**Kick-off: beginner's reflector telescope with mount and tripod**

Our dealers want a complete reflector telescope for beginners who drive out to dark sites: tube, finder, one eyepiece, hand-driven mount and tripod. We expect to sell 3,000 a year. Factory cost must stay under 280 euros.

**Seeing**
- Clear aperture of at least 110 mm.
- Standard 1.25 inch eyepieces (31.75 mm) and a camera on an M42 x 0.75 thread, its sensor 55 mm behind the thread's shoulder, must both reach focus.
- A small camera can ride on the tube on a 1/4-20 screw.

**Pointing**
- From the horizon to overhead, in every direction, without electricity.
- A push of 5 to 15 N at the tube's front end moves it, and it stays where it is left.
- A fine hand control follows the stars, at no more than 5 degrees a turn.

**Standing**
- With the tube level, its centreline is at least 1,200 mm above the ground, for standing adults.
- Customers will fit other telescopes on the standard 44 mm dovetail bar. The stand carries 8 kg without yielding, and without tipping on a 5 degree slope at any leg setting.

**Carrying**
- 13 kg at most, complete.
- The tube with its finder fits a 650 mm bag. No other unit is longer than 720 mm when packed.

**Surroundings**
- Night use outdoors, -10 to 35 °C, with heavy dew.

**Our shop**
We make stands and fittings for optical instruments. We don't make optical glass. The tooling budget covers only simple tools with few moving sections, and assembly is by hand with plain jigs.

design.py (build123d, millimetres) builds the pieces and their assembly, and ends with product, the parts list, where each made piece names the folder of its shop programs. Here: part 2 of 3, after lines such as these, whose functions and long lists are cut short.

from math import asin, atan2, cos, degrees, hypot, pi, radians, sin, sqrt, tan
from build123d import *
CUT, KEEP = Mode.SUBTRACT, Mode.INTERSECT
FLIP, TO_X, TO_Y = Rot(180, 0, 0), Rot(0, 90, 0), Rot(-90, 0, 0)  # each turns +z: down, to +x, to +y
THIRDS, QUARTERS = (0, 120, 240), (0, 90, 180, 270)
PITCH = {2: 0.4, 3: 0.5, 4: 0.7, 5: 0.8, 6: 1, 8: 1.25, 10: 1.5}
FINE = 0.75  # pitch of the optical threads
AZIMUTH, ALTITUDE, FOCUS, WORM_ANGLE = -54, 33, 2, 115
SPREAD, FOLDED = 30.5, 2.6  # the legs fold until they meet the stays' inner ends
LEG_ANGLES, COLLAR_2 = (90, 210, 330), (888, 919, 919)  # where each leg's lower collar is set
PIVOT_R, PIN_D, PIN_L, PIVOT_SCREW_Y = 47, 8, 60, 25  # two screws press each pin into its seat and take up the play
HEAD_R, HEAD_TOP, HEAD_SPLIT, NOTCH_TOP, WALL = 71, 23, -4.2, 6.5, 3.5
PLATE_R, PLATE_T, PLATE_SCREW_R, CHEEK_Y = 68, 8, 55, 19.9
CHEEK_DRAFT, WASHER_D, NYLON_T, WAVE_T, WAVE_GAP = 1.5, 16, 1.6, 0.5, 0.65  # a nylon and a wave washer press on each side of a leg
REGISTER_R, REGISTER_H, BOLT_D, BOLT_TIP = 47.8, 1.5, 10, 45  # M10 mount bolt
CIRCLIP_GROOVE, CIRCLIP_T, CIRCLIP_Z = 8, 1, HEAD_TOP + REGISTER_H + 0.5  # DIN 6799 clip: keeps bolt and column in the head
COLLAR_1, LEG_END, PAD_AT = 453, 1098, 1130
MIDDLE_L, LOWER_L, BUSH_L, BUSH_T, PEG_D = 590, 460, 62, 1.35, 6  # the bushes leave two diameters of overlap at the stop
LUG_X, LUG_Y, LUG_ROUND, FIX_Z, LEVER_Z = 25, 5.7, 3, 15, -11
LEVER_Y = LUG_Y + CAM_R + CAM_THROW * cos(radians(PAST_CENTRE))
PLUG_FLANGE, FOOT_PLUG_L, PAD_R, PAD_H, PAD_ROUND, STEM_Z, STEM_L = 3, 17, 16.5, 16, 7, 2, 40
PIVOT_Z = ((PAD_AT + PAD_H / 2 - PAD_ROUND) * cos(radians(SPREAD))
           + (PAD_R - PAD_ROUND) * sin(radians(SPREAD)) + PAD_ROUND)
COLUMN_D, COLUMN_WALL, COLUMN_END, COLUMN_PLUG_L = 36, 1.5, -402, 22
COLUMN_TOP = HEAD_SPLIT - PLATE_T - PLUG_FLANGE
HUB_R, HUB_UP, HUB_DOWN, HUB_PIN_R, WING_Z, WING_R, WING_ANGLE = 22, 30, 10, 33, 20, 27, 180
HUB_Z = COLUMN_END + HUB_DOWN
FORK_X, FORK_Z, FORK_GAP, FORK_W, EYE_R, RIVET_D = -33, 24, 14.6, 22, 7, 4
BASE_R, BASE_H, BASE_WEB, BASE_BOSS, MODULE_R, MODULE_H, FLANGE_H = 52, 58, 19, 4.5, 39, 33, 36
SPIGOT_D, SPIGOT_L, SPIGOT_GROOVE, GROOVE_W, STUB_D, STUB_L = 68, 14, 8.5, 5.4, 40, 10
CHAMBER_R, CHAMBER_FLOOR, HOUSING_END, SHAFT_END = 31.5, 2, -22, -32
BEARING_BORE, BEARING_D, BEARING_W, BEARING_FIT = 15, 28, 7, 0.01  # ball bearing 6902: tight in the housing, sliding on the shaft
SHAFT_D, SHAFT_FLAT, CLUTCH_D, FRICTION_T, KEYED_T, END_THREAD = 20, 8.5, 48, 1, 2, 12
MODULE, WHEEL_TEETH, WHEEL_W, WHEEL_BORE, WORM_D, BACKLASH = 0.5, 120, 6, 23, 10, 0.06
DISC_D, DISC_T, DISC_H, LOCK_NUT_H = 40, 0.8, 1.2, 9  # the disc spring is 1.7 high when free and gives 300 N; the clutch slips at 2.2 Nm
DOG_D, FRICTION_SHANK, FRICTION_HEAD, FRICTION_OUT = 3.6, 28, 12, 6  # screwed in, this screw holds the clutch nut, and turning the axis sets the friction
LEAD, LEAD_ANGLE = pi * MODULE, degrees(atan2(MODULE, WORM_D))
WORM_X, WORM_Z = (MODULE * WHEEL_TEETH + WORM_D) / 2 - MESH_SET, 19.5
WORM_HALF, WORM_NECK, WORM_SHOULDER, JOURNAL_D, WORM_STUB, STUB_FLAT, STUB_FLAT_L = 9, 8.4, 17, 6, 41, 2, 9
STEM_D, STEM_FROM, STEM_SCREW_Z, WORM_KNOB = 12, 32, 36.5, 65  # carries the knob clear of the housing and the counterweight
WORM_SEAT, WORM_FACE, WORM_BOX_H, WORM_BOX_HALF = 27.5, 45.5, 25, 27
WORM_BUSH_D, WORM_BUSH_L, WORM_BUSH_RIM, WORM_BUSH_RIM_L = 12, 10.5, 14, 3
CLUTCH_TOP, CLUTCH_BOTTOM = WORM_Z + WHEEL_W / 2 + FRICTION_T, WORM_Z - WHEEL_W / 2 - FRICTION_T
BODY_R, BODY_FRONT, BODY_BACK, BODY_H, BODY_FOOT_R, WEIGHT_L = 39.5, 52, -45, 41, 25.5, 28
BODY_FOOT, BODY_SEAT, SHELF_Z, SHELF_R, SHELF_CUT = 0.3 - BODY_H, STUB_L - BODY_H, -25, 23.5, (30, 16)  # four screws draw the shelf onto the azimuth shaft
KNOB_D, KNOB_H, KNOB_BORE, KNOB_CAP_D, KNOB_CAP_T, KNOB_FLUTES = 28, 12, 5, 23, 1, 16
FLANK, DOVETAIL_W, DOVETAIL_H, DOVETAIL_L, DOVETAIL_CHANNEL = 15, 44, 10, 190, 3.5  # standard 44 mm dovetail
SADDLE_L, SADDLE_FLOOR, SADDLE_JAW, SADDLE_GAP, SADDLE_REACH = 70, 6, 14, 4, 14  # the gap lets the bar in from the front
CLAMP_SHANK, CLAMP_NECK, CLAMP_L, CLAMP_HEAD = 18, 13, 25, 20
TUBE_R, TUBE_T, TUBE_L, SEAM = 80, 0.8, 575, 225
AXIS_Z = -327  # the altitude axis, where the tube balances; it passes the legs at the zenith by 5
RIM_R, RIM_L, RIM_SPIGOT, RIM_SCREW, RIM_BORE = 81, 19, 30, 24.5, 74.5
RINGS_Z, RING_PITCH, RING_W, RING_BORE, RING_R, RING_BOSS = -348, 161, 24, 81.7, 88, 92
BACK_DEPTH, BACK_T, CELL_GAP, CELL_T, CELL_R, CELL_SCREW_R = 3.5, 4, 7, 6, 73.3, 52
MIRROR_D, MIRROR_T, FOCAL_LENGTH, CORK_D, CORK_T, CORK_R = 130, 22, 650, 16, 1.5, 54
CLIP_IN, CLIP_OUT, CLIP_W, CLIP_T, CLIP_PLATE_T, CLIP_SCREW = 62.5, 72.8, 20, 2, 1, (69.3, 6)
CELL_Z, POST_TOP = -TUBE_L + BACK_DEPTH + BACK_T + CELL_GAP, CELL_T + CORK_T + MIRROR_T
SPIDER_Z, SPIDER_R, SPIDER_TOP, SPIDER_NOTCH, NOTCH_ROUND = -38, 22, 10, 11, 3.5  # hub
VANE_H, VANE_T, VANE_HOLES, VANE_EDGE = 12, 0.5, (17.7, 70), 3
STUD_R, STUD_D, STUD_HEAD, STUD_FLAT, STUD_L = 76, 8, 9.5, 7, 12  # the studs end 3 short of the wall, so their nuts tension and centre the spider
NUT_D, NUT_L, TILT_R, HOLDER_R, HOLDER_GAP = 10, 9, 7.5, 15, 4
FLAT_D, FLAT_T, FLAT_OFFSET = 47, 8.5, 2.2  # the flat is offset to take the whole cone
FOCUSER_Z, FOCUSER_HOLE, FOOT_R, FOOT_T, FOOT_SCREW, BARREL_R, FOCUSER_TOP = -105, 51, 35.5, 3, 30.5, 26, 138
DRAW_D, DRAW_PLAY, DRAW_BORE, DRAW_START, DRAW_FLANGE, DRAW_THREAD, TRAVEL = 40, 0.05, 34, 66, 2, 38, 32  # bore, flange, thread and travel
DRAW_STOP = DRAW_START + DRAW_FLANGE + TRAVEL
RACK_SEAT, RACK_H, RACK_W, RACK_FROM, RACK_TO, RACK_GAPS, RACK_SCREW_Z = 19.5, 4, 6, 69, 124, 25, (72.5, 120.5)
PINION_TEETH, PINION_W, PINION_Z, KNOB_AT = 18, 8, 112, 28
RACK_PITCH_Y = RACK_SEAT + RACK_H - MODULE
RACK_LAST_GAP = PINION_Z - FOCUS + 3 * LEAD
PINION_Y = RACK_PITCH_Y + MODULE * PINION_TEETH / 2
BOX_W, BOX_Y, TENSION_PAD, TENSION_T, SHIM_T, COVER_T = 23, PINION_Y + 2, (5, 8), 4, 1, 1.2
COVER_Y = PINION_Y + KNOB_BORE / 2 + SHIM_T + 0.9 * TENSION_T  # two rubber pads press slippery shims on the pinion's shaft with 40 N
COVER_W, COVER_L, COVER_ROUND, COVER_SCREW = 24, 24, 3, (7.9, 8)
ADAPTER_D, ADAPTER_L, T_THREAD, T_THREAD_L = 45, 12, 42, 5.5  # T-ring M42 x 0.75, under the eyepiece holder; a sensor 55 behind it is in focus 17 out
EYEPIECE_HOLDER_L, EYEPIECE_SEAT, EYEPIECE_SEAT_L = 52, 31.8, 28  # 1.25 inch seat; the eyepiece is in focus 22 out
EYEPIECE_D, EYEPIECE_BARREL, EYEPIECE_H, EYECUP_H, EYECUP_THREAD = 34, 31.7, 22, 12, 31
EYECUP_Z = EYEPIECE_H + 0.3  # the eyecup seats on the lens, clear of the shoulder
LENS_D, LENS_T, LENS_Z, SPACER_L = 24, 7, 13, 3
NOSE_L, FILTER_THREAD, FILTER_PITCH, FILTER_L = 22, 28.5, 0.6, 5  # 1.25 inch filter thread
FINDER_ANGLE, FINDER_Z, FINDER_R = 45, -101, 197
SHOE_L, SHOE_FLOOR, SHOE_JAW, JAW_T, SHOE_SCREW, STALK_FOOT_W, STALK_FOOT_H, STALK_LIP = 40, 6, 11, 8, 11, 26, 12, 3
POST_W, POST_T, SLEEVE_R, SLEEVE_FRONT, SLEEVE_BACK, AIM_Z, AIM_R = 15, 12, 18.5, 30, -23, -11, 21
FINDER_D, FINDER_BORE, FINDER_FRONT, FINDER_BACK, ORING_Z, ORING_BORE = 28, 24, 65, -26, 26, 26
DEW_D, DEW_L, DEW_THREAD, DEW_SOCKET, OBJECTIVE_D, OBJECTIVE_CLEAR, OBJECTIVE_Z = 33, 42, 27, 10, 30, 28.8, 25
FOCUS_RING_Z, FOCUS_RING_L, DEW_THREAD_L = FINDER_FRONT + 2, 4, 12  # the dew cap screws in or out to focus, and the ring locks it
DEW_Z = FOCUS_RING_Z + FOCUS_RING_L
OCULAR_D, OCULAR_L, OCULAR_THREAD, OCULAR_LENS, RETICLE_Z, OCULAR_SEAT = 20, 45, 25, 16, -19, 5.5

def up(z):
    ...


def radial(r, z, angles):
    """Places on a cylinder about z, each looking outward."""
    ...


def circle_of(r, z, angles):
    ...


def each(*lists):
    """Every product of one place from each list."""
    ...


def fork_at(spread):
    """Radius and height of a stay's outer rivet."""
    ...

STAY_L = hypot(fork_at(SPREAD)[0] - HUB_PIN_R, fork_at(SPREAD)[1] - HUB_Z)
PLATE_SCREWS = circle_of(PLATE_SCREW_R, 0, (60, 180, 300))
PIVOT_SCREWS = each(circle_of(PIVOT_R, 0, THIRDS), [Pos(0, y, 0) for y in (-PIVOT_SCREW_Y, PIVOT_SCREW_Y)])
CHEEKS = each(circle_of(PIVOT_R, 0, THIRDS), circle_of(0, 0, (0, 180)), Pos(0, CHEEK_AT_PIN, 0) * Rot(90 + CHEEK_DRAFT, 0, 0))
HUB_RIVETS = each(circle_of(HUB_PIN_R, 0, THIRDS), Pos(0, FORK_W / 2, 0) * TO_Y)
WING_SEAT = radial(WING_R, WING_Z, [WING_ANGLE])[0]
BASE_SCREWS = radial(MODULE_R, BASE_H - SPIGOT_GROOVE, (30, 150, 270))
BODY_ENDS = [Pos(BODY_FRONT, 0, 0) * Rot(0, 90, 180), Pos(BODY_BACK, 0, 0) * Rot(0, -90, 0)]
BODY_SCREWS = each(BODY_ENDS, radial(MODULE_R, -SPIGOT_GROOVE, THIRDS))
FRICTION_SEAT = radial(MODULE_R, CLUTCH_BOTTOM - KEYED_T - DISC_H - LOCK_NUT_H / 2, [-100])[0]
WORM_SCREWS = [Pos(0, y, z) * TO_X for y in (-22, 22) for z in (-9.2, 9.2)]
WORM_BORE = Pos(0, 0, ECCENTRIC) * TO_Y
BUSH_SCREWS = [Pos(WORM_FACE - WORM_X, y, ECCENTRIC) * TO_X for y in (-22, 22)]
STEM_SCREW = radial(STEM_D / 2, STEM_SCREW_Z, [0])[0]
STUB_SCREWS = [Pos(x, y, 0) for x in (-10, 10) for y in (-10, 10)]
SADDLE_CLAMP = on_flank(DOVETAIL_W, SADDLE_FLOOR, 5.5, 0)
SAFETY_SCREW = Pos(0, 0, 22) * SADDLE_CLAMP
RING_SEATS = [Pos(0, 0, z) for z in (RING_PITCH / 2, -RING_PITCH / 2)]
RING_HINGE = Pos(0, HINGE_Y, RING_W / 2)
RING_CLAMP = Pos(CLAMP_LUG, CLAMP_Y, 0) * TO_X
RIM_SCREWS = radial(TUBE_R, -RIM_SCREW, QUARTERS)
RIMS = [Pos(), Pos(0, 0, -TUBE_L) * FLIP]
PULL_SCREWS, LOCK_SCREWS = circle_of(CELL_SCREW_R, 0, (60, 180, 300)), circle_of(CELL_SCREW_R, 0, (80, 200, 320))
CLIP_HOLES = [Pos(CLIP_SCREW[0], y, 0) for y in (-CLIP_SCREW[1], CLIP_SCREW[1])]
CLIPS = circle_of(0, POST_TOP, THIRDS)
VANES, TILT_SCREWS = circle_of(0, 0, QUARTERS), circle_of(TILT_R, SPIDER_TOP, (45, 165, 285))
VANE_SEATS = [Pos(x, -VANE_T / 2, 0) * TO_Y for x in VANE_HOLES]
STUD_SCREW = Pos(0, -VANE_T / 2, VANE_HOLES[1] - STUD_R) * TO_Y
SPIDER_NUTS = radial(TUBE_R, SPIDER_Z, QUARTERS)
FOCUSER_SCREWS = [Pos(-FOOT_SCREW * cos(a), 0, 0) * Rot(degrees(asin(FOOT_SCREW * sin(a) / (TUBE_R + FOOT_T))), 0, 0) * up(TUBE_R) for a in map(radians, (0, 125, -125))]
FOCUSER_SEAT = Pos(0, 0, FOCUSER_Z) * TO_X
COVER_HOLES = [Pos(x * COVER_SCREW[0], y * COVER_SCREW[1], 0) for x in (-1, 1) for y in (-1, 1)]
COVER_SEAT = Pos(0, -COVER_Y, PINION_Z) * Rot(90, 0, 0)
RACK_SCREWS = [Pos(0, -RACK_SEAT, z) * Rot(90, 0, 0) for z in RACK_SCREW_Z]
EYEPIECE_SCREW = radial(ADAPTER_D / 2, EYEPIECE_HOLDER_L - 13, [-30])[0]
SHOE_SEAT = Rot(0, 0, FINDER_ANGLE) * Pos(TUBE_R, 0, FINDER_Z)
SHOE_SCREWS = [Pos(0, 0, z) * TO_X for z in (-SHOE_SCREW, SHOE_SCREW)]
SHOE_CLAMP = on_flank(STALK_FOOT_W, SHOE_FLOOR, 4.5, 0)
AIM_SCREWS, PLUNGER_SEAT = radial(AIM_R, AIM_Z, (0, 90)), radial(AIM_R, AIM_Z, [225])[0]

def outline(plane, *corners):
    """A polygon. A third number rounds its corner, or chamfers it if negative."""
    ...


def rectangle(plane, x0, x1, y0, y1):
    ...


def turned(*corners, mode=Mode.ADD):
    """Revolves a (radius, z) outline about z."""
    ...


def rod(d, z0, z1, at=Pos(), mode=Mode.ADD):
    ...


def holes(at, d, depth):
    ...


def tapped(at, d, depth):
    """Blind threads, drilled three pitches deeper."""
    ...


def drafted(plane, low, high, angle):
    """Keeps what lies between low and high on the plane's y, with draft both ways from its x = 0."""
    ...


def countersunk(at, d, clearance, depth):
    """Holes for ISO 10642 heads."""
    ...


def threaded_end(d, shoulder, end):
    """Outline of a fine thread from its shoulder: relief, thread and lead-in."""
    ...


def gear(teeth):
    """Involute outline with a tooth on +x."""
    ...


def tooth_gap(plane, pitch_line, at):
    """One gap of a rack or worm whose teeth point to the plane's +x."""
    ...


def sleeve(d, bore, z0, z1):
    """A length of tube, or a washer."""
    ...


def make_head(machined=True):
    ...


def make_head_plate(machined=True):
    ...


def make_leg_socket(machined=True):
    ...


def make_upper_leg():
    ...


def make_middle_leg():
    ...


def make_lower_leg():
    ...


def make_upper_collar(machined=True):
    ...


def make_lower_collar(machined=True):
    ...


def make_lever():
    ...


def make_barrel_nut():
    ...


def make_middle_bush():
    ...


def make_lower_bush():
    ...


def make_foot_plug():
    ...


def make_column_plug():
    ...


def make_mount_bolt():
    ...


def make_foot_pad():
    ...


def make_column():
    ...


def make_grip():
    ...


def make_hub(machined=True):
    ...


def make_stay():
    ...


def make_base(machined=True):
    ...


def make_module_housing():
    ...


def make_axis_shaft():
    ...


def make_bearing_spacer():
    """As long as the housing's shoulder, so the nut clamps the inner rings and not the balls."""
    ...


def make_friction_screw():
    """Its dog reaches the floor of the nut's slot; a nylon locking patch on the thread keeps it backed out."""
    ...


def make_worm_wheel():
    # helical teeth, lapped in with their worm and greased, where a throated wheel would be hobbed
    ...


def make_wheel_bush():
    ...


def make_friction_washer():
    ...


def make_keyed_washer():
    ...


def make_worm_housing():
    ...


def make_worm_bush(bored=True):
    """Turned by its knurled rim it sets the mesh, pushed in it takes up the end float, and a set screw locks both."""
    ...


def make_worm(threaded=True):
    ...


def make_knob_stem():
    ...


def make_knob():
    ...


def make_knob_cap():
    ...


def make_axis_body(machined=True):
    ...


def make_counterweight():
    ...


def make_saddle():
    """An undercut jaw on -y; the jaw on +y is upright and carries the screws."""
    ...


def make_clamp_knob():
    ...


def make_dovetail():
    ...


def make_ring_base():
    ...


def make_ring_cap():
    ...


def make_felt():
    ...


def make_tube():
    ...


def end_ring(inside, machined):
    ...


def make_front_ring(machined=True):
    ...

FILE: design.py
def make_rear_ring(machined=True):
    floor = -BACK_DEPTH - BACK_T  # back wall
    with BuildPart() as ring:
        add(end_ring([(RIM_BORE + 0.25, -RIM_SPIGOT), (RIM_BORE - 0.25, floor, 1), (0, floor), (0, -BACK_DEPTH),
                      (RIM_BORE + 2, -BACK_DEPTH, 1), (RIM_BORE + 2.4, 0, 1)], machined))
        if machined:
            holes(each(FLIP, PULL_SCREWS, FLIP * Pos(0, 0, -BACK_DEPTH)), 4.5, BACK_T)
            holes(each(FLIP, LOCK_SCREWS, FLIP * Pos(0, 0, -BACK_DEPTH)), 4, BACK_T)
    return ring.part


def make_cell(machined=True):
    with BuildPart() as cell:
        turned((0, 0), (CELL_R + 0.5, 0), (CELL_R + 0.3, CELL_T), (0, CELL_T))
        for a in THIRDS:
            post = rectangle(Plane.XY.offset(CELL_T).rotated((0, 0, a)), MIRROR_D / 2 + 0.8, CLIP_OUT, -CLIP_W / 2, CLIP_W / 2)
            extrude(post, POST_TOP - CELL_T, taper=1.3)
        if machined:
            tapped(each(CLIPS, CLIP_HOLES), 3, 6.5)
            holes(each(PULL_SCREWS, FLIP), 4, CELL_T)
    return cell.part


def make_cork_pad():
    return sleeve(CORK_D, 0, 0, CORK_T)


def clip_shape(thickness):
    with BuildPart() as clip:
        with BuildSketch(), Locations(((CLIP_IN + CLIP_OUT) / 2, 0)):
            RectangleRounded(CLIP_OUT - CLIP_IN, CLIP_W, 2)
        extrude(amount=thickness)
        rod(3.4, 0, thickness, CLIP_HOLES, CUT)
    return clip.part


def make_mirror_clip():
    # its screws are only snugged on the rubber and thread-locked, so as not to strain the glass
    with BuildPart() as clip:
        add(clip_shape(CLIP_T))
        extrude(rectangle(Plane.XY, MIRROR_D / 2 - 0.1, MIRROR_D / 2 + 1.25, 3 - CLIP_W / 2, CLIP_W / 2 - 3), -8, taper=0.6)  # keeps the glass off the post
    return clip.part


def make_clip_plate():
    return clip_shape(CLIP_PLATE_T)


CELL_SPRING = {"wire": 0.8, "outer": 7, "active_coils": 3.5, "free_length": 10, "fitted_length": CELL_GAP}


def make_cell_spring():
    return sleeve(CELL_SPRING["outer"], CELL_SPRING["outer"] - 2 * CELL_SPRING["wire"], 0, CELL_GAP)


def make_spider_hub(notched=True):
    """Four notches bare faces that point at the axis, so each vane pulls straight."""
    with BuildPart() as hub:
        add(sleeve(2 * SPIDER_R, 4.5, -VANE_H / 2, SPIDER_TOP))
        if notched:
            notch = outline(Plane.XY.offset(-VANE_H / 2), (SPIDER_NOTCH, -VANE_T / 2, NOTCH_ROUND), (30, -VANE_T / 2), (30, 30), (SPIDER_NOTCH, 30))
            extrude([(vane * notch).face() for vane in VANES], VANE_H + 0.2, dir=(0, 0, 1), mode=CUT)
            holes(TILT_SCREWS, 4, SPIDER_TOP + VANE_H / 2)
            tapped(each(VANES, VANE_SEATS[0]), 3, 5.5)
    return hub.part


def make_vane():
    """It lies flat here, and stands on edge in the tube."""
    with BuildPart() as vane:
        with BuildSketch(), Locations((sum(VANE_HOLES) / 2, 0)):
            RectangleRounded(VANE_HOLES[1] - VANE_HOLES[0] + 2 * VANE_EDGE, VANE_H, 1)
        extrude(amount=VANE_T)
        rod(3.1, 0, VANE_T, [Pos(x, 0, 0) for x in VANE_HOLES], CUT)
    return vane.part


def make_vane_stud(flat=True):
    with BuildPart() as stud:
        turned((0, -STUD_HEAD), (STUD_D / 2, -STUD_HEAD), (STUD_D / 2, 0), (2, 0), (2, STUD_L, -0.5), (0, STUD_L))
        if flat:
            extrude(rectangle(Plane.XZ.offset(VANE_T / 2), -STUD_D, STUD_D, -STUD_HEAD, STUD_FLAT - STUD_HEAD), -STUD_D, mode=CUT)
            holes(STUD_SCREW, 3, STUD_D)
    return stud.part


def make_spider_nut():
    with BuildPart() as nut:
        turned((2, 0), (NUT_D / 2, 0), (NUT_D / 2, NUT_L, -0.6), (2, NUT_L))
    return nut.part


HOLDER_TOP = SPIDER_Z - VANE_H / 2 - HOLDER_GAP - FOCUSER_Z  # above the middle of the flat mirror


def diagonal(z):
    return Plane((0, 0, z), z_dir=(-1, 0, 1))


def make_secondary_holder():
    with BuildPart() as holder:
        rod(2 * HOLDER_R, -HOLDER_R, HOLDER_TOP)
        split(bisect_by=diagonal(FLAT_T))
        tapped(Pos(0, 0, HOLDER_TOP), 4, 12)
    return holder.part


# ---------------------------------------------------------------- focuser and eyepiece

def focuser_hollow(mode=Mode.ADD):
    """Cast bore, room for the drawtube's flange, and the rack's channel."""
    turned((0, DRAW_START), (DRAW_D / 2 + 3.2, DRAW_START), (DRAW_D / 2 + 2.3, DRAW_STOP), (DRAW_D / 2 - 0.25, DRAW_STOP),
           (DRAW_D / 2 - 1.25, FOCUSER_TOP), (0, FOCUSER_TOP), mode=mode)
    channel = rectangle(Plane.XY.offset(FOCUSER_TOP), -RACK_W / 2 - 0.15, RACK_W / 2 + 0.15, -RACK_SEAT - RACK_H - 0.4, -10)
    extrude(channel, DRAW_START - FOCUSER_TOP, taper=-1, mode=mode)


def pinion_room(mode=Mode.ADD):
    """The pinion's window and the open seats of its shaft."""
    r, face = KNOB_BORE / 2 + 0.05, PINION_Y + 3
    extrude(rectangle(Plane.XZ.offset(PINION_Y - 6), -PINION_W / 2 - 0.1, PINION_W / 2 + 0.1, PINION_Z - 5.5, PINION_Z + 5.5), 9, taper=-2, mode=mode)
    seat = outline(Plane.YZ, (-face, PINION_Z - r - 0.3), (r - PINION_Y - 0.05, PINION_Z - r + 0.05, r - 0.05),
                   (r - PINION_Y - 0.05, PINION_Z + r - 0.05, r - 0.05), (-face, PINION_Z + r + 0.3))
    extrude(seat, BOX_W / 2 + 2, both=True, mode=mode)


def make_focuser_body(machined=True):
    start = TUBE_R - 12
    with BuildPart() as body:
        turned((0, start), (FOOT_R + 0.4, start), (FOOT_R - 0.2, TUBE_R + FOOT_T), (0, TUBE_R + FOOT_T))
        rod(2 * (TUBE_R + FOOT_T), -40, 40, TO_X, KEEP)
        turned((0, start), (BARREL_R + 0.3, start), (BARREL_R - 1.3, FOCUSER_TOP, 1.5), (0, FOCUSER_TOP))
        box = outline(Plane.XZ.offset(15), (-BOX_W / 2 - 0.7, start), (BOX_W / 2 + 0.7, start), (BOX_W / 2 - 0.4, FOCUSER_TOP, 2), (0.4 - BOX_W / 2, FOCUSER_TOP, 2))
        extrude(box, BOX_Y - 15)
        with Locations(*each(COVER_SEAT, COVER_HOLES)):
            Cone(3.1, 2.9, COVER_Y - BOX_Y, align=(Align.CENTER, Align.CENTER, Align.MAX))
        rod(2 * TUBE_R, -40, 40, TO_X, CUT)
        focuser_hollow(CUT)
        pinion_room(CUT)
        if machined:
            rod(DRAW_D + DRAW_PLAY, DRAW_STOP, FOCUSER_TOP, mode=CUT)
            rod(4.5, -2, FOOT_T + 1, FOCUSER_SCREWS, CUT)
            tapped(each(COVER_SEAT, COVER_HOLES), 3, 6)
    return body.part

def make_drawtube():
    r, end = DRAW_D / 2, FOCUSER_TOP + 7
    with BuildPart() as drawtube:
        turned((DRAW_BORE / 2, DRAW_START), (r + 2, DRAW_START), (r + 2, DRAW_START + DRAW_FLANGE), (r, DRAW_START + DRAW_FLANGE),
               (r, FOCUSER_TOP), *threaded_end(DRAW_THREAD, FOCUSER_TOP, end), (DRAW_BORE / 2, end))
        extrude(rectangle(Plane.XZ.offset(RACK_SEAT), -10, 10, RACK_FROM - 0.5, RACK_TO + 0.5), 1, mode=CUT)
        holes(RACK_SCREWS, 2, 4)
    return drawtube.part


def make_rack():
    with BuildPart() as rack:
        extrude(rectangle(Plane.XZ.offset(RACK_SEAT), -RACK_W / 2, RACK_W / 2, RACK_FROM, RACK_TO), RACK_H)
        side = Plane(x_dir=(0, -1, 0), z_dir=(-1, 0, 0), origin=(0, 0, 0))
        extrude([tooth_gap(side, RACK_PITCH_Y, RACK_LAST_GAP - k * LEAD).face() for k in range(RACK_GAPS)], RACK_W, both=True, mode=CUT)
        countersunk(each(RACK_SCREWS, Pos(0, 0, RACK_H)), 2, 2.4, RACK_H)
    return rack.part

def make_pinion_shaft(hobbed=True):
    r, end = KNOB_BORE / 2, KNOB_AT + KNOB_H - 2
    with BuildPart() as shaft:
        turned((0, -end), (r, -end, -0.5), (r, end, -0.5), (0, end))
        if hobbed:
            extrude(gear(PINION_TEETH), PINION_W / 2, both=True)
        else:
            rod(MODULE * (PINION_TEETH + 2), -PINION_W / 2, PINION_W / 2)
    return shaft.part


def tension_piece(thickness):
    with BuildPart() as piece:
        with BuildSketch():
            RectangleRounded(*TENSION_PAD, 1)
        extrude(amount=-thickness)
    return piece.part


def make_tension_pad():
    return tension_piece(TENSION_T)


def make_tension_shim():
    return tension_piece(SHIM_T)


def make_focuser_cover():
    with BuildPart() as cover:
        with BuildSketch():
            RectangleRounded(COVER_W, COVER_L, COVER_ROUND)
        extrude(amount=COVER_T)
        rod(3.4, 0, COVER_T, COVER_HOLES, CUT)
    return cover.part


def socket_thread(d, mouth, end, pitch=FINE):
    """Outline of an inside thread from its mouth, with the bore in which it runs out."""
    last = end - (2 if end > mouth else -2)
    return (d / 2, mouth), (d / 2, last), (d / 2 - 0.54 * pitch, last), (d / 2 - 0.54 * pitch, end)


def make_adapter():
    r, end = ADAPTER_D / 2, ADAPTER_L + T_THREAD_L
    with BuildPart() as adapter:
        turned((r, 0, -0.5), (r, ADAPTER_L), *threaded_end(T_THREAD, ADAPTER_L, end), (DRAW_BORE / 2, end),
               (DRAW_BORE / 2, 10), *socket_thread(DRAW_THREAD, 0, 10)[::-1])
    return adapter.part


def make_eyepiece_holder():
    r, top, relief = ADAPTER_D / 2, EYEPIECE_HOLDER_L, EYEPIECE_HOLDER_L - EYEPIECE_SEAT_L
    *socket, (core, _) = socket_thread(T_THREAD, 0, T_THREAD_L + 3)
    with BuildPart() as holder:
        turned((r, 0, -0.3), (r, top - 6, -0.5), (r - 1.5, top - 6), (r - 1.5, top, -0.6), (EYEPIECE_SEAT / 2, top, -0.4),
               (EYEPIECE_SEAT / 2, relief), (core, relief), *socket[::-1])
        holes(EYEPIECE_SCREW, 4, 8)
    return holder.part


def make_eyepiece_barrel():
    r, top = EYEPIECE_BARREL / 2, EYEPIECE_H + 5
    *socket, (core, _) = socket_thread(FILTER_THREAD, -NOSE_L, FILTER_L + 2 - NOSE_L, FILTER_PITCH)
    with BuildPart() as barrel:
        turned((r, -NOSE_L, -0.5), (r, 0), (EYEPIECE_D / 2, 0), (EYEPIECE_D / 2, EYEPIECE_H), *threaded_end(EYECUP_THREAD, EYEPIECE_H, top),
               (LENS_D / 2 + 0.05, top), (LENS_D / 2 + 0.05, LENS_Z), (10, LENS_Z), (10, 0), (core, 0), *socket[::-1])
    return barrel.part


def make_eyecup():
    floor = LENS_Z + 2 * LENS_T + SPACER_L - EYECUP_Z
    with BuildPart() as cup:
        turned((EYEPIECE_D / 2, 0), (EYEPIECE_D / 2, EYECUP_H, 1.5), (11, EYECUP_H), (8, EYECUP_H - 3), (8, floor), *socket_thread(EYECUP_THREAD, 0, floor)[::-1])
    return cup.part


def make_lens_spacer():
    return sleeve(LENS_D, LENS_D - 3, 0, SPACER_L)


# ---------------------------------------------------------------- finder

def make_shoe():
    underside = [(sqrt(TUBE_R**2 - y**2) - TUBE_R + (0.05 if y else 0), y) for y in range(-18, 19, 3)]
    slope, half, top = tan(radians(FLANK)), STALK_FOOT_W / 2, SHOE_FLOOR + SHOE_JAW
    outer, lean = half + (JAW_T + 1) / cos(radians(FLANK)), SHOE_JAW * slope
    with BuildPart() as shoe:
        extrude(outline(Plane.XY, *underside, (SHOE_FLOOR - 2, outer + 2 * slope, 1), (top, outer - lean, 1), (top, half + 1 - lean, 0.5),
                        (SHOE_FLOOR, half + 1), (SHOE_FLOOR, -half), (top, lean - half, 0.5), (top, -half - 5, 2)), SHOE_L / 2, both=True)
        rod(2 * TUBE_R, -SHOE_L, SHOE_L, Pos(-TUBE_R, 0, 0), CUT)
        countersunk(each(Pos(SHOE_FLOOR, 0, 0), SHOE_SCREWS), 4, 4.5, SHOE_FLOOR + 1)
        rod(4, 0, JAW_T + 2, SHOE_CLAMP, CUT)
    return shoe.part


STALK_SOLE = TUBE_R + SHOE_FLOOR - FINDER_R  # from the finder's axis


def stalk_bore(mode=Mode.ADD):
    seat = ORING_BORE / 2 + 1.65
    turned((0, SLEEVE_BACK), (SLEEVE_R - 2.5, SLEEVE_BACK), (seat + 0.3, ORING_Z - 4), (seat, ORING_Z - 3), (seat - 0.15, SLEEVE_FRONT), (0, SLEEVE_FRONT), mode=mode)


def stalk_pocket(mode=Mode.ADD):
    extrude(rectangle(Plane.YZ.offset(STALK_SOLE), -8, 8, 4 - SHOE_L / 2, SHOE_L / 2 - 4), STALK_FOOT_H - 4, taper=4, mode=mode)


def post_channel(mode=Mode.ADD):
    extrude(rectangle(Plane.XZ.offset(-POST_T / 2), STALK_SOLE + STALK_FOOT_H + 3, -SLEEVE_R - 3, 3 - POST_W / 2, POST_W / 2 - 3), POST_T - 3, taper=4, mode=mode)


def make_stalk(machined=True):
    half, top = STALK_FOOT_W / 2, STALK_SOLE + STALK_FOOT_H
    narrow = half - STALK_FOOT_H * tan(radians(FLANK))
    with BuildPart() as stalk:
        extrude(outline(Plane.XY, (STALK_SOLE, -half, 0.5), (top, -narrow), (top + 2, 0), (top, narrow), (STALK_SOLE, half, 0.5)), SHOE_L, both=True)
        drafted(Plane.YZ, -SHOE_L / 2, SHOE_L / 2 + STALK_LIP + 0.5, 2)
        extrude(rectangle(Plane.YZ.offset(STALK_SOLE), -8, 8, SHOE_L / 2, SHOE_L / 2 + STALK_LIP), -2.5, taper=4)  # rests on the shoe's front end
        extrude(rectangle(Plane.XZ, top - 1, -10, -POST_W / 2, POST_W / 2), POST_T / 2, both=True, taper=2)
        rod(2 * SLEEVE_R, SLEEVE_BACK, SLEEVE_FRONT)
        with Locations(*AIM_SCREWS, PLUNGER_SEAT):
            Cone(11.2, 4.5, 6.5, align=(Align.CENTER, Align.CENTER, Align.MAX))
        for hollow in (stalk_bore, stalk_pocket, post_channel):
            hollow(CUT)
        if machined:
            holes(AIM_SCREWS, 4, 7)
            holes(PLUNGER_SEAT, 5, 7)
    return stalk.part


def make_finder_tube():
    r, end = FINDER_D / 2, FINDER_FRONT + DEW_THREAD_L
    with BuildPart() as tube:
        turned((r, FINDER_BACK), (r, ORING_Z - 1.3), (ORING_BORE / 2, ORING_Z - 1.3), (ORING_BORE / 2, ORING_Z + 1.3), (r, ORING_Z + 1.3), (r, FINDER_FRONT),
               *threaded_end(DEW_THREAD, FINDER_FRONT, end), (FINDER_BORE / 2, end), (FINDER_BORE / 2, FINDER_BACK + 10),
               *socket_thread(OCULAR_THREAD, FINDER_BACK, FINDER_BACK + 10)[::-1])
    return tube.part


def make_focus_ring():
    return sleeve(DEW_D, DEW_THREAD, 0, FOCUS_RING_L)


def make_dew_cap():
    seat = OBJECTIVE_D / 2 + 0.1
    with BuildPart() as cap:
        turned((DEW_D / 2, 0), (DEW_D / 2, DEW_L, -0.4), (seat, DEW_L), (seat, OBJECTIVE_Z), (OBJECTIVE_CLEAR / 2, OBJECTIVE_Z),
               (OBJECTIVE_CLEAR / 2, DEW_SOCKET), *socket_thread(DEW_THREAD, 0, DEW_SOCKET)[::-1])
    return cap.part


def make_finder_eyepiece():
    seat, r = OCULAR_LENS / 2 + 0.05, OCULAR_D / 2
    with BuildPart() as ocular:
        turned((seat, 6), *threaded_end(OCULAR_THREAD, 0, 6)[::-1], (FINDER_D / 2 - 0.5, 0), (FINDER_D / 2 - 0.5, -2), (r, -2), (r, -OCULAR_L, 1),
               (seat, -OCULAR_L), (seat, OCULAR_SEAT - OCULAR_L), (seat - 1.05, OCULAR_SEAT - OCULAR_L), (seat - 1.05, RETICLE_Z), (seat, RETICLE_Z))
    return ocular.part


# ---------------------------------------------------------------- bought parts

def hexagon(across, z0, z1, mode=Mode.ADD):
    with BuildSketch(Plane.XY.offset(z0), mode=Mode.PRIVATE) as sketch:
        RegularPolygon(across / 2, 6, major_radius=False)
    extrude(sketch.sketch, z1 - z0, mode=mode)


def screw(d, length, head_d, head_h, round_off, recess=True):
    with BuildPart() as piece:
        turned((0, -length), (d / 2, -length, -0.1 * d), (d / 2, 0), (head_d / 2, 0), (head_d / 2, head_h, round_off), (0, head_h))
        if recess:
            hexagon(0.65 * d, 0.45 * head_h, head_h, CUT)
    return piece.part


def cap_screw(d, length):
    return screw(d, length, {3: 5.5, 4: 7, 5: 8.5, 6: 10}[d], d, -0.08 * d)


def pan_screw(d, length):
    return screw(d, length, *{3: (5.6, 2.4), 4: (8, 3.1)}[d], 0.42 * d)


def thumb_screw(length):
    return screw(4, length, 10, 4, -0.5, recess=False)


def flat_screw(d, length):
    with BuildPart() as piece:
        turned((0, -length), (d / 2, -length, -0.1 * d), (d / 2, -0.62 * d), (1.12 * d, 0), (0, 0))
        hexagon(0.6 * d, -0.45 * d, 0, CUT)
    return piece.part


def set_screw(d, length):
    with BuildPart() as piece:
        turned((0, -length), (d / 2, -length, -0.12 * d), (d / 2, 0), (0, 0))
        hexagon(d / 2, -d / 2, 0, CUT)
    return piece.part


def hex_bolt(d, length, across, head_h):
    with BuildPart() as piece:
        hexagon(across, 0, head_h)
        rod(d, -length, 0)
    return piece.part


def nut(d, across, height):
    with BuildPart() as piece:
        hexagon(across, 0, height)
        turned((d / 2, 0), (across / 2, 0), (0.6 * across, 0.075 * across), (0.6 * across, height - 0.075 * across), (across / 2, height), (d / 2, height), mode=KEEP)
    return piece.part


def nylon_nut():
    with BuildPart() as piece:
        add(nut(4, 7, 3.2))
        turned((2, 3.2), (3.3, 3.2), (3.3, 5, 0.5), (2, 5))
    return piece.part


def lock_nut(d, face, outer, slot):
    with BuildPart() as piece:
        turned((d / 2, 0), (face / 2, 0), (outer / 2, 1), (outer / 2, LOCK_NUT_H), (d / 2, LOCK_NUT_H))
        with PolarLocations(outer / 2, 4):
            Box(4, slot, 2 * LOCK_NUT_H, mode=CUT)
    return piece.part


def disc_spring():
    inner, outer = SHAFT_D / 2 + 0.2, DISC_D / 2
    with BuildPart() as piece:
        turned((outer, 0), (outer, DISC_T), (inner + 1, DISC_H), (inner, DISC_H), (inner, DISC_H - DISC_T), (outer - 1, 0))
    return piece.part


def circlip():
    with BuildPart() as piece:
        add(sleeve(2 * CIRCLIP_GROOVE, CIRCLIP_GROOVE, 0, CIRCLIP_T))
        extrude(rectangle(Plane.XY, 0, CIRCLIP_GROOVE, -3.3, 3.3), CIRCLIP_T, mode=CUT)
    return piece.part


def rivet(grip):
    # drawn solid; a pivot's rivet has a hollow end that is rolled over and leaves the joint free
    with BuildPart() as piece:
        turned((0, 2.4), (3.5, 2.4, 2.3), (3.5, 0), (2, 0), (2, -grip), (3.5, -grip), (3.5, -grip - 2.4, 2.3), (0, -grip - 2.4))
    return piece.part


def wing_screw():
    with BuildPart() as piece:
        turned((0, -12), (2.5, -12, -0.5), (2.5, 0), (5, 0), (4, 7), (0, 7))
        extrude(outline(Plane.YZ, (-4, 1), (4, 1), (12, 6, 3), (11, 14, 3), (0, 7), (-11, 14, 3), (-12, 6, 3)), 1.5, both=True)
    return piece.part


def plunger():
    with BuildPart() as piece:
        turned((0, -AIM_R + FINDER_D / 2), (1.2, -AIM_R + FINDER_D / 2, 0.8), (1.2, -5.5), (2.5, -5.5), (2.5, 12.5, -0.5), (0, 12.5))
    return piece.part


def lens(d, edge, sag):
    """Glass with a flat back and a domed or hollow face."""
    r = d / 2 if sag < 0 else d / 2 - 1.5
    with BuildPart() as glass:
        with BuildSketch(Plane.XZ):
            with BuildLine():
                Polyline((0, edge + sag), (0, 0), (d / 2, 0), (d / 2, edge), (r - 0.3, edge))
                TangentArc((0, edge + sag), (r - 0.3, edge), tangent=(1, 0))
            make_face()
        revolve(axis=Axis.Z)
    return glass.part


def flat_mirror():
    with BuildPart() as glass:
        rod(FLAT_D, -FLAT_D, FLAT_D)
        split(bisect_by=diagonal(0))
        split(bisect_by=diagonal(FLAT_T), keep=Keep.BOTTOM)
    return glass.part


# ---------------------------------------------------------------- places

TRIPOD = up(PIVOT_Z) * Rot(0, 0, LEG_ANGLES[0])
LEGS = [Rot(0, 0, a) * Pos(PIVOT_R, 0, PIVOT_Z) * Rot(0, -SPREAD, 0) for a in LEG_ANGLES]
COLLARS = each(LEGS, up(-COLLAR_1)) + [leg * up(-down) for leg, down in zip(LEGS, COLLAR_2)]
LEVERS = each(COLLARS, Pos(LUG_X, LEVER_Y, LEVER_Z))
LUG_BACK = Pos(LUG_X, -LUG_Y, 0) * Rot(90, 0, 0)
HUB = TRIPOD * up(HUB_Z) * Rot(0, 0, -120)
FORKS = each(COLLARS[:3], Pos(FORK_X, 0, FORK_Z))
STAYS = each(TRIPOD, circle_of(HUB_PIN_R, HUB_Z, THIRDS), Rot(0, 90 - degrees(asin((fork_at(SPREAD)[1] - HUB_Z) / STAY_L)), 0))
BASE = up(PIVOT_Z + HEAD_TOP)
BODY = BASE * up(BASE_H + FLANGE_H + BODY_H) * Rot(0, 0, AZIMUTH)
TILT = BODY * Rot(90 - ALTITUDE, 0, 0)
MODULES = [BASE * up(BASE_H) * Rot(0, 0, WORM_ANGLE), BODY * BODY_ENDS[0]]
SHAFTS = [BODY * up(-BODY_H - FLANGE_H), TILT * Pos(BODY_FRONT, 0, 0) * TO_X]
WORM_BOXES = each(MODULES, Pos(WORM_X, 0, WORM_Z))
WORMS = each(WORM_BOXES, TO_Y)
STEMS = each(WORMS, Rot(0, 180, 0))
BEARINGS = each(MODULES, [up(CHAMBER_FLOOR - BEARING_W), up(HOUSING_END)])
SADDLE = TILT * Pos(BODY_FRONT + FLANGE_H + STUB_L, 0, 0)
DOVETAIL = SADDLE * Pos(SADDLE_FLOOR, 0, RINGS_Z - AXIS_Z)
RINGS = each(DOVETAIL * Pos(DOVETAIL_H + RING_BOSS, 0, 0), RING_SEATS)
TUBE = DOVETAIL * Pos(DOVETAIL_H + RING_BOSS, 0, -RINGS_Z)
CELL, SPIDER, SECONDARY = TUBE * up(CELL_Z), TUBE * up(SPIDER_Z), TUBE * up(FOCUSER_Z)
FOCUSER = TUBE * FOCUSER_SEAT
DRAWTUBE = FOCUSER * up(FOCUS)
PINION = FOCUSER * Pos(0, -PINION_Y, PINION_Z) * Rot(0, 90, 90)
COVER = FOCUSER * COVER_SEAT
KNOBS = each(STEMS, up(WORM_KNOB)) + each(PINION, [Pos(), FLIP], up(KNOB_AT))
PADS = each(COVER, [Pos(x, 0, 0) for x in (-COVER_SCREW[0], COVER_SCREW[0])])
EYEPIECE_HOLDER = DRAWTUBE * up(FOCUSER_TOP + ADAPTER_L)
EYEPIECE = EYEPIECE_HOLDER * up(EYEPIECE_HOLDER_L)
SHOE = TUBE * SHOE_SEAT
FINDER = SHOE * Pos(FINDER_R - TUBE_R, 0, 0)
INSIDE = up(-TUBE_T - 0.1) * FLIP  # a nut on the tube's inner wall

if __name__ == "__main__":
    placed = {}

    def copies(name, piece, *places):
        placed[name] = each(*places)
        return [place * piece for place in placed[name]]

    assembly = Compound(children=[
        *copies("Head", make_head(), TRIPOD),  # Head
        *copies("Head plate", make_head_plate(), TRIPOD * up(HEAD_SPLIT)),  # Head plate

        *copies("Plate screw", screw(8, 20, 14, 4.4, 3.8), TRIPOD, PLATE_SCREWS, up(HEAD_SPLIT - PLATE_T) * FLIP),  # Plate screw
        *copies("Leg socket", make_leg_socket(), LEGS),  # Leg socket
        *copies("Pivot pin", sleeve(PIN_D, 0, 0, PIN_L), LEGS, TO_Y * up(-PIN_L / 2)),  # Pivot pin
        *copies("Pivot screw", set_screw(4, 8), TRIPOD, PIVOT_SCREWS, up(-PIN_D / 2 - 8) * FLIP),  # Pivot screw
        *copies("Nylon washer", sleeve(WASHER_D, PIN_D + 0.4, 0, NYLON_T), TRIPOD, CHEEKS),  # Nylon washer
        *copies("Wave washer", sleeve(WASHER_D, PIN_D + 0.4, 0, WAVE_T), TRIPOD, CHEEKS, up(NYLON_T)),  # Wave washer
        *copies("Upper leg", make_upper_leg(), COLLARS[:3]),  # Upper leg
        *copies("Middle leg", make_middle_leg(), COLLARS[3:]),  # Middle leg
        *copies("Lower leg", make_lower_leg(), LEGS, up(-LEG_END)),  # Lower leg

        *copies("Middle bush", make_middle_bush(), COLLARS[3:], circle_of(0, MIDDLE_L, (0, 180))),  # Middle bush
        *copies("Lower bush", make_lower_bush(), LEGS, circle_of(0, LOWER_L - LEG_END, (0, 180))),  # Lower bush
        *copies("Upper collar", make_upper_collar(), COLLARS[:3]),  # Upper collar
        *copies("Lower collar", make_lower_collar(), COLLARS[3:]),  # Lower collar
        *copies("Collar screw", cap_screw(4, 20), COLLARS, up(FIX_Z) * LUG_BACK),  # Collar screw
        *copies("Collar nut", nylon_nut(), COLLARS, Pos(LUG_X, LUG_Y, FIX_Z) * TO_Y),  # Collar nut
        *copies("Cam lever", make_lever(), LEVERS),  # Cam lever
        *copies("Barrel nut", make_barrel_nut(), LEVERS),  # Barrel nut
        *copies("Draw bolt", cap_screw(4, 20), COLLARS, up(LEVER_Z) * LUG_BACK),  # Draw bolt
        *copies("Foot plug", make_foot_plug(), LEGS, up(-LEG_END)),  # Foot plug
        *copies("Foot stem", hex_bolt(BOLT_D, STEM_L, 16, 6.4), LEGS, up(STEM_Z - PAD_AT) * FLIP),  # Foot stem
        *copies("Foot pad", make_foot_pad(), LEGS, up(-PAD_AT)),  # Foot pad
        *copies("Column", make_column(), TRIPOD),  # Column
        *copies("Grip", make_grip(), TRIPOD),  # Grip
        *copies("Column plug", make_column_plug(), TRIPOD, [up(COLUMN_TOP) * FLIP, up(COLUMN_END)]),  # Column plug
        *copies("Mount bolt", make_mount_bolt(), TRIPOD),  # Mount bolt
        *copies("Circlip", circlip(), TRIPOD * up(CIRCLIP_Z)),  # Circlip
        *copies("Hub", make_hub(), HUB),  # Hub
        *copies("Hub insert", sleeve(6, 5, -8, 0), HUB * WING_SEAT),  # Hub insert
        *copies("Wing screw", wing_screw(), HUB * WING_SEAT * up(COLUMN_D / 2 + 12 - WING_R)),  # Wing screw
        *copies("Stay", make_stay(), STAYS),  # Stay
        *copies("Stay rivet", rivet(FORK_W), each(HUB, HUB_RIVETS) + each(FORKS, TO_Y * up(FORK_W / 2))),  # Stay rivet
        *copies("Base", make_base(), BASE),  # Base
        *copies("Module screw", set_screw(5, 6), each(BASE, BASE_SCREWS) + each(BODY, BODY_SCREWS)),  # Module screw
        *copies("Foot screw", cap_screw(5, 16), BODY * up(SHELF_Z), STUB_SCREWS),  # Foot screw
        *copies("Module housing", make_module_housing(), MODULES),  # Module housing
        *copies("Bearing outer ring", sleeve(BEARING_D, 19.2, 0, BEARING_W), BEARINGS),  # Bearing outer ring
        *copies("Bearing inner ring", sleeve(19.2, BEARING_BORE, 0, BEARING_W), BEARINGS),  # Bearing inner ring
        *copies("Bearing spacer", make_bearing_spacer(), SHAFTS),  # Bearing spacer
        *copies("Axis shaft", make_axis_shaft(), SHAFTS),  # Axis shaft
        *copies("Worm wheel", make_worm_wheel(), MODULES, up(WORM_Z)),  # Worm wheel
        *copies("Wheel bush", make_wheel_bush(), MODULES, up(WORM_Z)),  # Wheel bush
        *copies("Friction washer", make_friction_washer(), SHAFTS, [up(CLUTCH_TOP - FRICTION_T), up(CLUTCH_BOTTOM)]),  # Friction washer
        *copies("Keyed washer", make_keyed_washer(), SHAFTS, up(CLUTCH_BOTTOM - KEYED_T)),  # Keyed washer
        *copies("Disc spring", disc_spring(), SHAFTS, up(CLUTCH_BOTTOM - KEYED_T) * FLIP),  # Disc spring
        *copies("Clutch nut", lock_nut(SHAFT_D, 26, 32, 4), SHAFTS, up(CLUTCH_BOTTOM - KEYED_T - DISC_H) * FLIP),  # Clutch nut
        *copies("Bearing nut", lock_nut(END_THREAD, 18, 22, 3), SHAFTS, up(HOUSING_END) * FLIP),  # Bearing nut
        *copies("Friction screw", make_friction_screw(), MODULES, FRICTION_SEAT * up(FRICTION_OUT)),  # Friction screw
        *copies("Worm housing", make_worm_housing(), WORM_BOXES),  # Worm housing
        *copies("Worm screw", cap_screw(3, 25), WORM_BOXES, Pos(WORM_FACE - WORM_X, 0, 0), WORM_SCREWS),  # Worm screw
        *copies("Worm bush", make_worm_bush(), WORM_BOXES, WORM_BORE, [Pos(), Rot(0, 180, 0)], up(WORM_SHOULDER + 0.01)),  # Worm bush
        *copies("Bush screw", set_screw(4, 5), WORM_BOXES, BUSH_SCREWS, up(WORM_X + WORM_BUSH_D / 2 + 5 - WORM_FACE)),  # Bush screw
        *copies("Worm", make_worm(), WORMS, Rot(0, 0, 180)),  # Worm
        *copies("Knob stem", make_knob_stem(), STEMS),  # Knob stem
        *copies("Stem screw", set_screw(4, 4), STEMS, STEM_SCREW),  # Stem screw
        *copies("Knob", make_knob(), KNOBS),  # Knob
        *copies("Knob cap", make_knob_cap(), KNOBS, up(KNOB_H - KNOB_CAP_T)),  # Knob cap
        *copies("Axis body", make_axis_body(), BODY),  # Axis body
        *copies("Counterweight", make_counterweight(), BODY * BODY_ENDS[1]),  # Counterweight
        *copies("Saddle", make_saddle(), SADDLE),  # Saddle
        *copies("Saddle screw", flat_screw(5, 16), SADDLE * Pos(SADDLE_FLOOR, 0, 0) * TO_X, STUB_SCREWS),  # Saddle screw
        *copies("Safety screw", screw(5, 20, 16, 4, -0.5, recess=False), SADDLE * SAFETY_SCREW * up(20)),  # Safety screw
        *copies("Clamp knob", make_clamp_knob(), each(RINGS, RING_CLAMP) + [SADDLE * SADDLE_CLAMP * up(CLAMP_SHANK)]),  # Clamp knob
        *copies("Dovetail", make_dovetail(), DOVETAIL),  # Dovetail
        *copies("Dovetail screw", cap_screw(6, 16), DOVETAIL, RING_SEATS, Pos(DOVETAIL_CHANNEL, 0, 0) * Rot(0, -90, 0)),  # Dovetail screw
        *copies("Ring base", make_ring_base(), RINGS, Rot(0, 180, 0)),  # Ring base
        *copies("Ring cap", make_ring_cap(), RINGS),  # Ring cap
        *copies("Ring rivet", rivet(RING_W), RINGS, RING_HINGE),  # Ring rivet
        *copies("Felt", make_felt(), RINGS, [Rot(0, 180, 0), Pos()]),  # Felt
        *copies("Tube", make_tube(), TUBE),  # Tube
        *copies("Front ring", make_front_ring(), TUBE * RIMS[0]),  # Front ring
        *copies("Rear ring", make_rear_ring(), TUBE * RIMS[1]),  # Rear ring
        *copies("Rim screw", pan_screw(4, 6), TUBE, RIMS, RIM_SCREWS),  # Rim screw
        *copies("Mirror cell", make_cell(), CELL),  # Mirror cell
        *copies("Cork pad", make_cork_pad(), CELL, circle_of(CORK_R, CELL_T, THIRDS)),  # Cork pad
        *copies("Primary mirror", lens(MIRROR_D, MIRROR_T, -MIRROR_D**2 / (16 * FOCAL_LENGTH)), CELL * up(CELL_T + CORK_T)),  # Primary mirror
        *copies("Mirror clip", make_mirror_clip(), CELL, CLIPS),  # Mirror clip
        *copies("Clip plate", make_clip_plate(), CELL, CLIPS, up(CLIP_T)),  # Clip plate
        *copies("Clip screw", pan_screw(3, 8), CELL, CLIPS, CLIP_HOLES, up(CLIP_T + CLIP_PLATE_T)),  # Clip screw
        *copies("Cell spring", make_cell_spring(), CELL, PULL_SCREWS, up(-CELL_GAP)),  # Cell spring
        *copies("Pull screw", pan_screw(4, 16), CELL, PULL_SCREWS, up(-CELL_GAP - BACK_T) * FLIP),  # Pull screw
        *copies("Lock screw", set_screw(4, 12), CELL, LOCK_SCREWS, up(-12) * FLIP),  # Lock screw
        *copies("Spider hub", make_spider_hub(), SPIDER),  # Spider hub
        *copies("Vane", make_vane(), SPIDER, VANES, Pos(0, -VANE_T / 2, 0) * TO_Y),  # Vane
        *copies("Vane screw", cap_screw(3, 5), SPIDER, VANES, VANE_SEATS, up(VANE_T)),  # Vane screw
        *copies("Vane stud", make_vane_stud(), SPIDER, radial(STUD_R, 0, QUARTERS)),  # Vane stud
        *copies("Spider nut", make_spider_nut(), TUBE, SPIDER_NUTS),  # Spider nut
        *copies("Secondary holder", make_secondary_holder(), SECONDARY),  # Secondary holder
        *copies("Secondary mirror", flat_mirror(), SECONDARY * Pos(-FLAT_OFFSET, 0, -FLAT_OFFSET)),  # Secondary mirror
        *copies("Centre screw", pan_screw(4, 30), SPIDER * up(SPIDER_TOP)),  # Centre screw
        *copies("Tilt screw", set_screw(4, 20), SPIDER, TILT_SCREWS),  # Tilt screw
        *copies("Focuser body", make_focuser_body(), FOCUSER),  # Focuser body
        *copies("Focuser screw", pan_screw(4, 8), FOCUSER, FOCUSER_SCREWS, up(FOOT_T)),  # Focuser screw
        *copies("Tube nut", nut(4, 7, 3.2), each(FOCUSER, FOCUSER_SCREWS) + each(SHOE, SHOE_SCREWS), INSIDE),  # Tube nut
        *copies("Drawtube", make_drawtube(), DRAWTUBE),  # Drawtube
        *copies("Rack", make_rack(), DRAWTUBE),  # Rack
        *copies("Rack screw", flat_screw(2, 6), DRAWTUBE, RACK_SCREWS, up(RACK_H)),  # Rack screw
        *copies("Pinion shaft", make_pinion_shaft(), PINION),  # Pinion shaft
        *copies("Tension pad", make_tension_pad(), PADS),  # Tension pad
        *copies("Tension shim", make_tension_shim(), PADS, up(PINION_Y + KNOB_BORE / 2 + SHIM_T - COVER_Y)),  # Tension shim
        *copies("Focuser cover", make_focuser_cover(), COVER),  # Focuser cover
        *copies("Cover screw", pan_screw(3, 6), COVER, COVER_HOLES, up(COVER_T)),  # Cover screw
        *copies("Adapter", make_adapter(), DRAWTUBE * up(FOCUSER_TOP)),  # Adapter
        *copies("Eyepiece holder", make_eyepiece_holder(), EYEPIECE_HOLDER),  # Eyepiece holder
        *copies("Thumb screw", thumb_screw(10), [EYEPIECE_HOLDER * EYEPIECE_SCREW * up((EYEPIECE_BARREL - ADAPTER_D) / 2), SHOE * SHOE_CLAMP], up(10)),  # Thumb screw
        *copies("Eyepiece barrel", make_eyepiece_barrel(), EYEPIECE),  # Eyepiece barrel

        *copies("Eyepiece lens", lens(LENS_D, LENS_T, 1.2), EYEPIECE, [up(LENS_Z), up(LENS_Z + 2 * LENS_T + SPACER_L) * FLIP]),  # Eyepiece lens
        *copies("Lens spacer", make_lens_spacer(), EYEPIECE * up(LENS_Z + LENS_T)),  # Lens spacer
        *copies("Eyecup", make_eyecup(), EYEPIECE * up(EYECUP_Z)),  # Eyecup
        *copies("Finder shoe", make_shoe(), SHOE),  # Finder shoe
        *copies("Shoe screw", flat_screw(4, 12), SHOE, SHOE_SCREWS, up(SHOE_FLOOR)),  # Shoe screw
        *copies("Finder stalk", make_stalk(), FINDER),  # Finder stalk
        *copies("Finder tube", make_finder_tube(), FINDER),  # Finder tube
        *copies("O-ring", Torus(ORING_BORE / 2 + 1, 1), FINDER * up(ORING_Z)),  # O-ring
        *copies("Aiming screw", thumb_screw(12), FINDER, AIM_SCREWS, up(FINDER_D / 2 + 12 - AIM_R)),  # Aiming screw
        *copies("Spring plunger", plunger(), FINDER * PLUNGER_SEAT),  # Spring plunger

        *copies("Focus ring", make_focus_ring(), FINDER * up(FOCUS_RING_Z)),  # Focus ring
        *copies("Dew cap", make_dew_cap(), FINDER * up(DEW_Z)),  # Dew cap
        *copies("Finder objective", lens(OBJECTIVE_D, 6, 1.5), FINDER * up(DEW_Z + OBJECTIVE_Z)),  # Finder objective
        *copies("Finder eyepiece", make_finder_eyepiece(), FINDER * up(FINDER_BACK)),  # Finder eyepiece
        *copies("Reticle", sleeve(OCULAR_LENS, 0, 0, 1.5), FINDER * up(FINDER_BACK + RETICLE_Z)),  # Reticle
        *copies("Finder lens", lens(OCULAR_LENS, 3, 1), FINDER * up(FINDER_BACK + OCULAR_SEAT - OCULAR_L) * FLIP),  # Finder lens
    ])

    def named(*kinds):
        """Copies by name: "Vane" is all of them, ("Vane", 1, 2) only these."""
        kinds = [(kind, *range(1, len(placed[kind]) + 1)) if isinstance(kind, str) else kind for kind in kinds]
        return [f"{name}-{n}" for name, *numbers in kinds for n in numbers]

    def point(place):
        return list(place.position)

    def axis(place, way=(0, 0, 1)):
        return list((place * Pos(*way)).position - place.position)

    def put(kind, travel=30, way=(0, 0, 1)):
        """Steps that bring each copy in from a direction of its own frame."""
        steps = [(copy, *copy.rsplit("-", 1)) for copy in named(kind)]
        return [{"put": [copy], "from": axis(placed[name][int(n) - 1], way), "travel": travel} for copy, name, n in steps]

    def group(name, *steps):
        return {"group": name, "steps": sum(steps, [])}

    def bring(name, place, travel, way=(0, 0, 1)):
        return [{"put": ["@" + name], "from": axis(place, way), "travel": travel}]

    def joined(first, second, how):
        firsts, seconds = named(first), named(second)
        return [[copy, seconds[i * len(seconds) // len(firsts)], how] for i, copy in enumerate(firsts)]

    def joint(name, kind, on, place, **more):
        return {"name": name, "type": kind, "on": on, "moves": name, "at": point(place), "axis": axis(place), **more}

    def clamp_screw(name, on, kind, n, d, way_out):
        """A hand screw as a body of its own, from tight until it leaves its thread."""
        bodies[name] = named((kind, n))
        return joint(name, "screw", on, placed[kind][n - 1], pitch=PITCH[d], range=[0, 360 * way_out / PITCH[d]], comes_out=True)

    DOWN, X, Y = (0, 0, -1), (1, 0, 0), (0, 1, 0)
    ALU, EXTRUDED, DIE_CAST, NYLON = "aluminium 6061-T6", "aluminium 6063-T6", "aluminium A380", "PA6-GF30"
    WHITE, BLACK, ANODISED, PLASTIC = "white paint", "black paint", "#1c1c22 anodised aluminium", "#1c1c20 plastic"
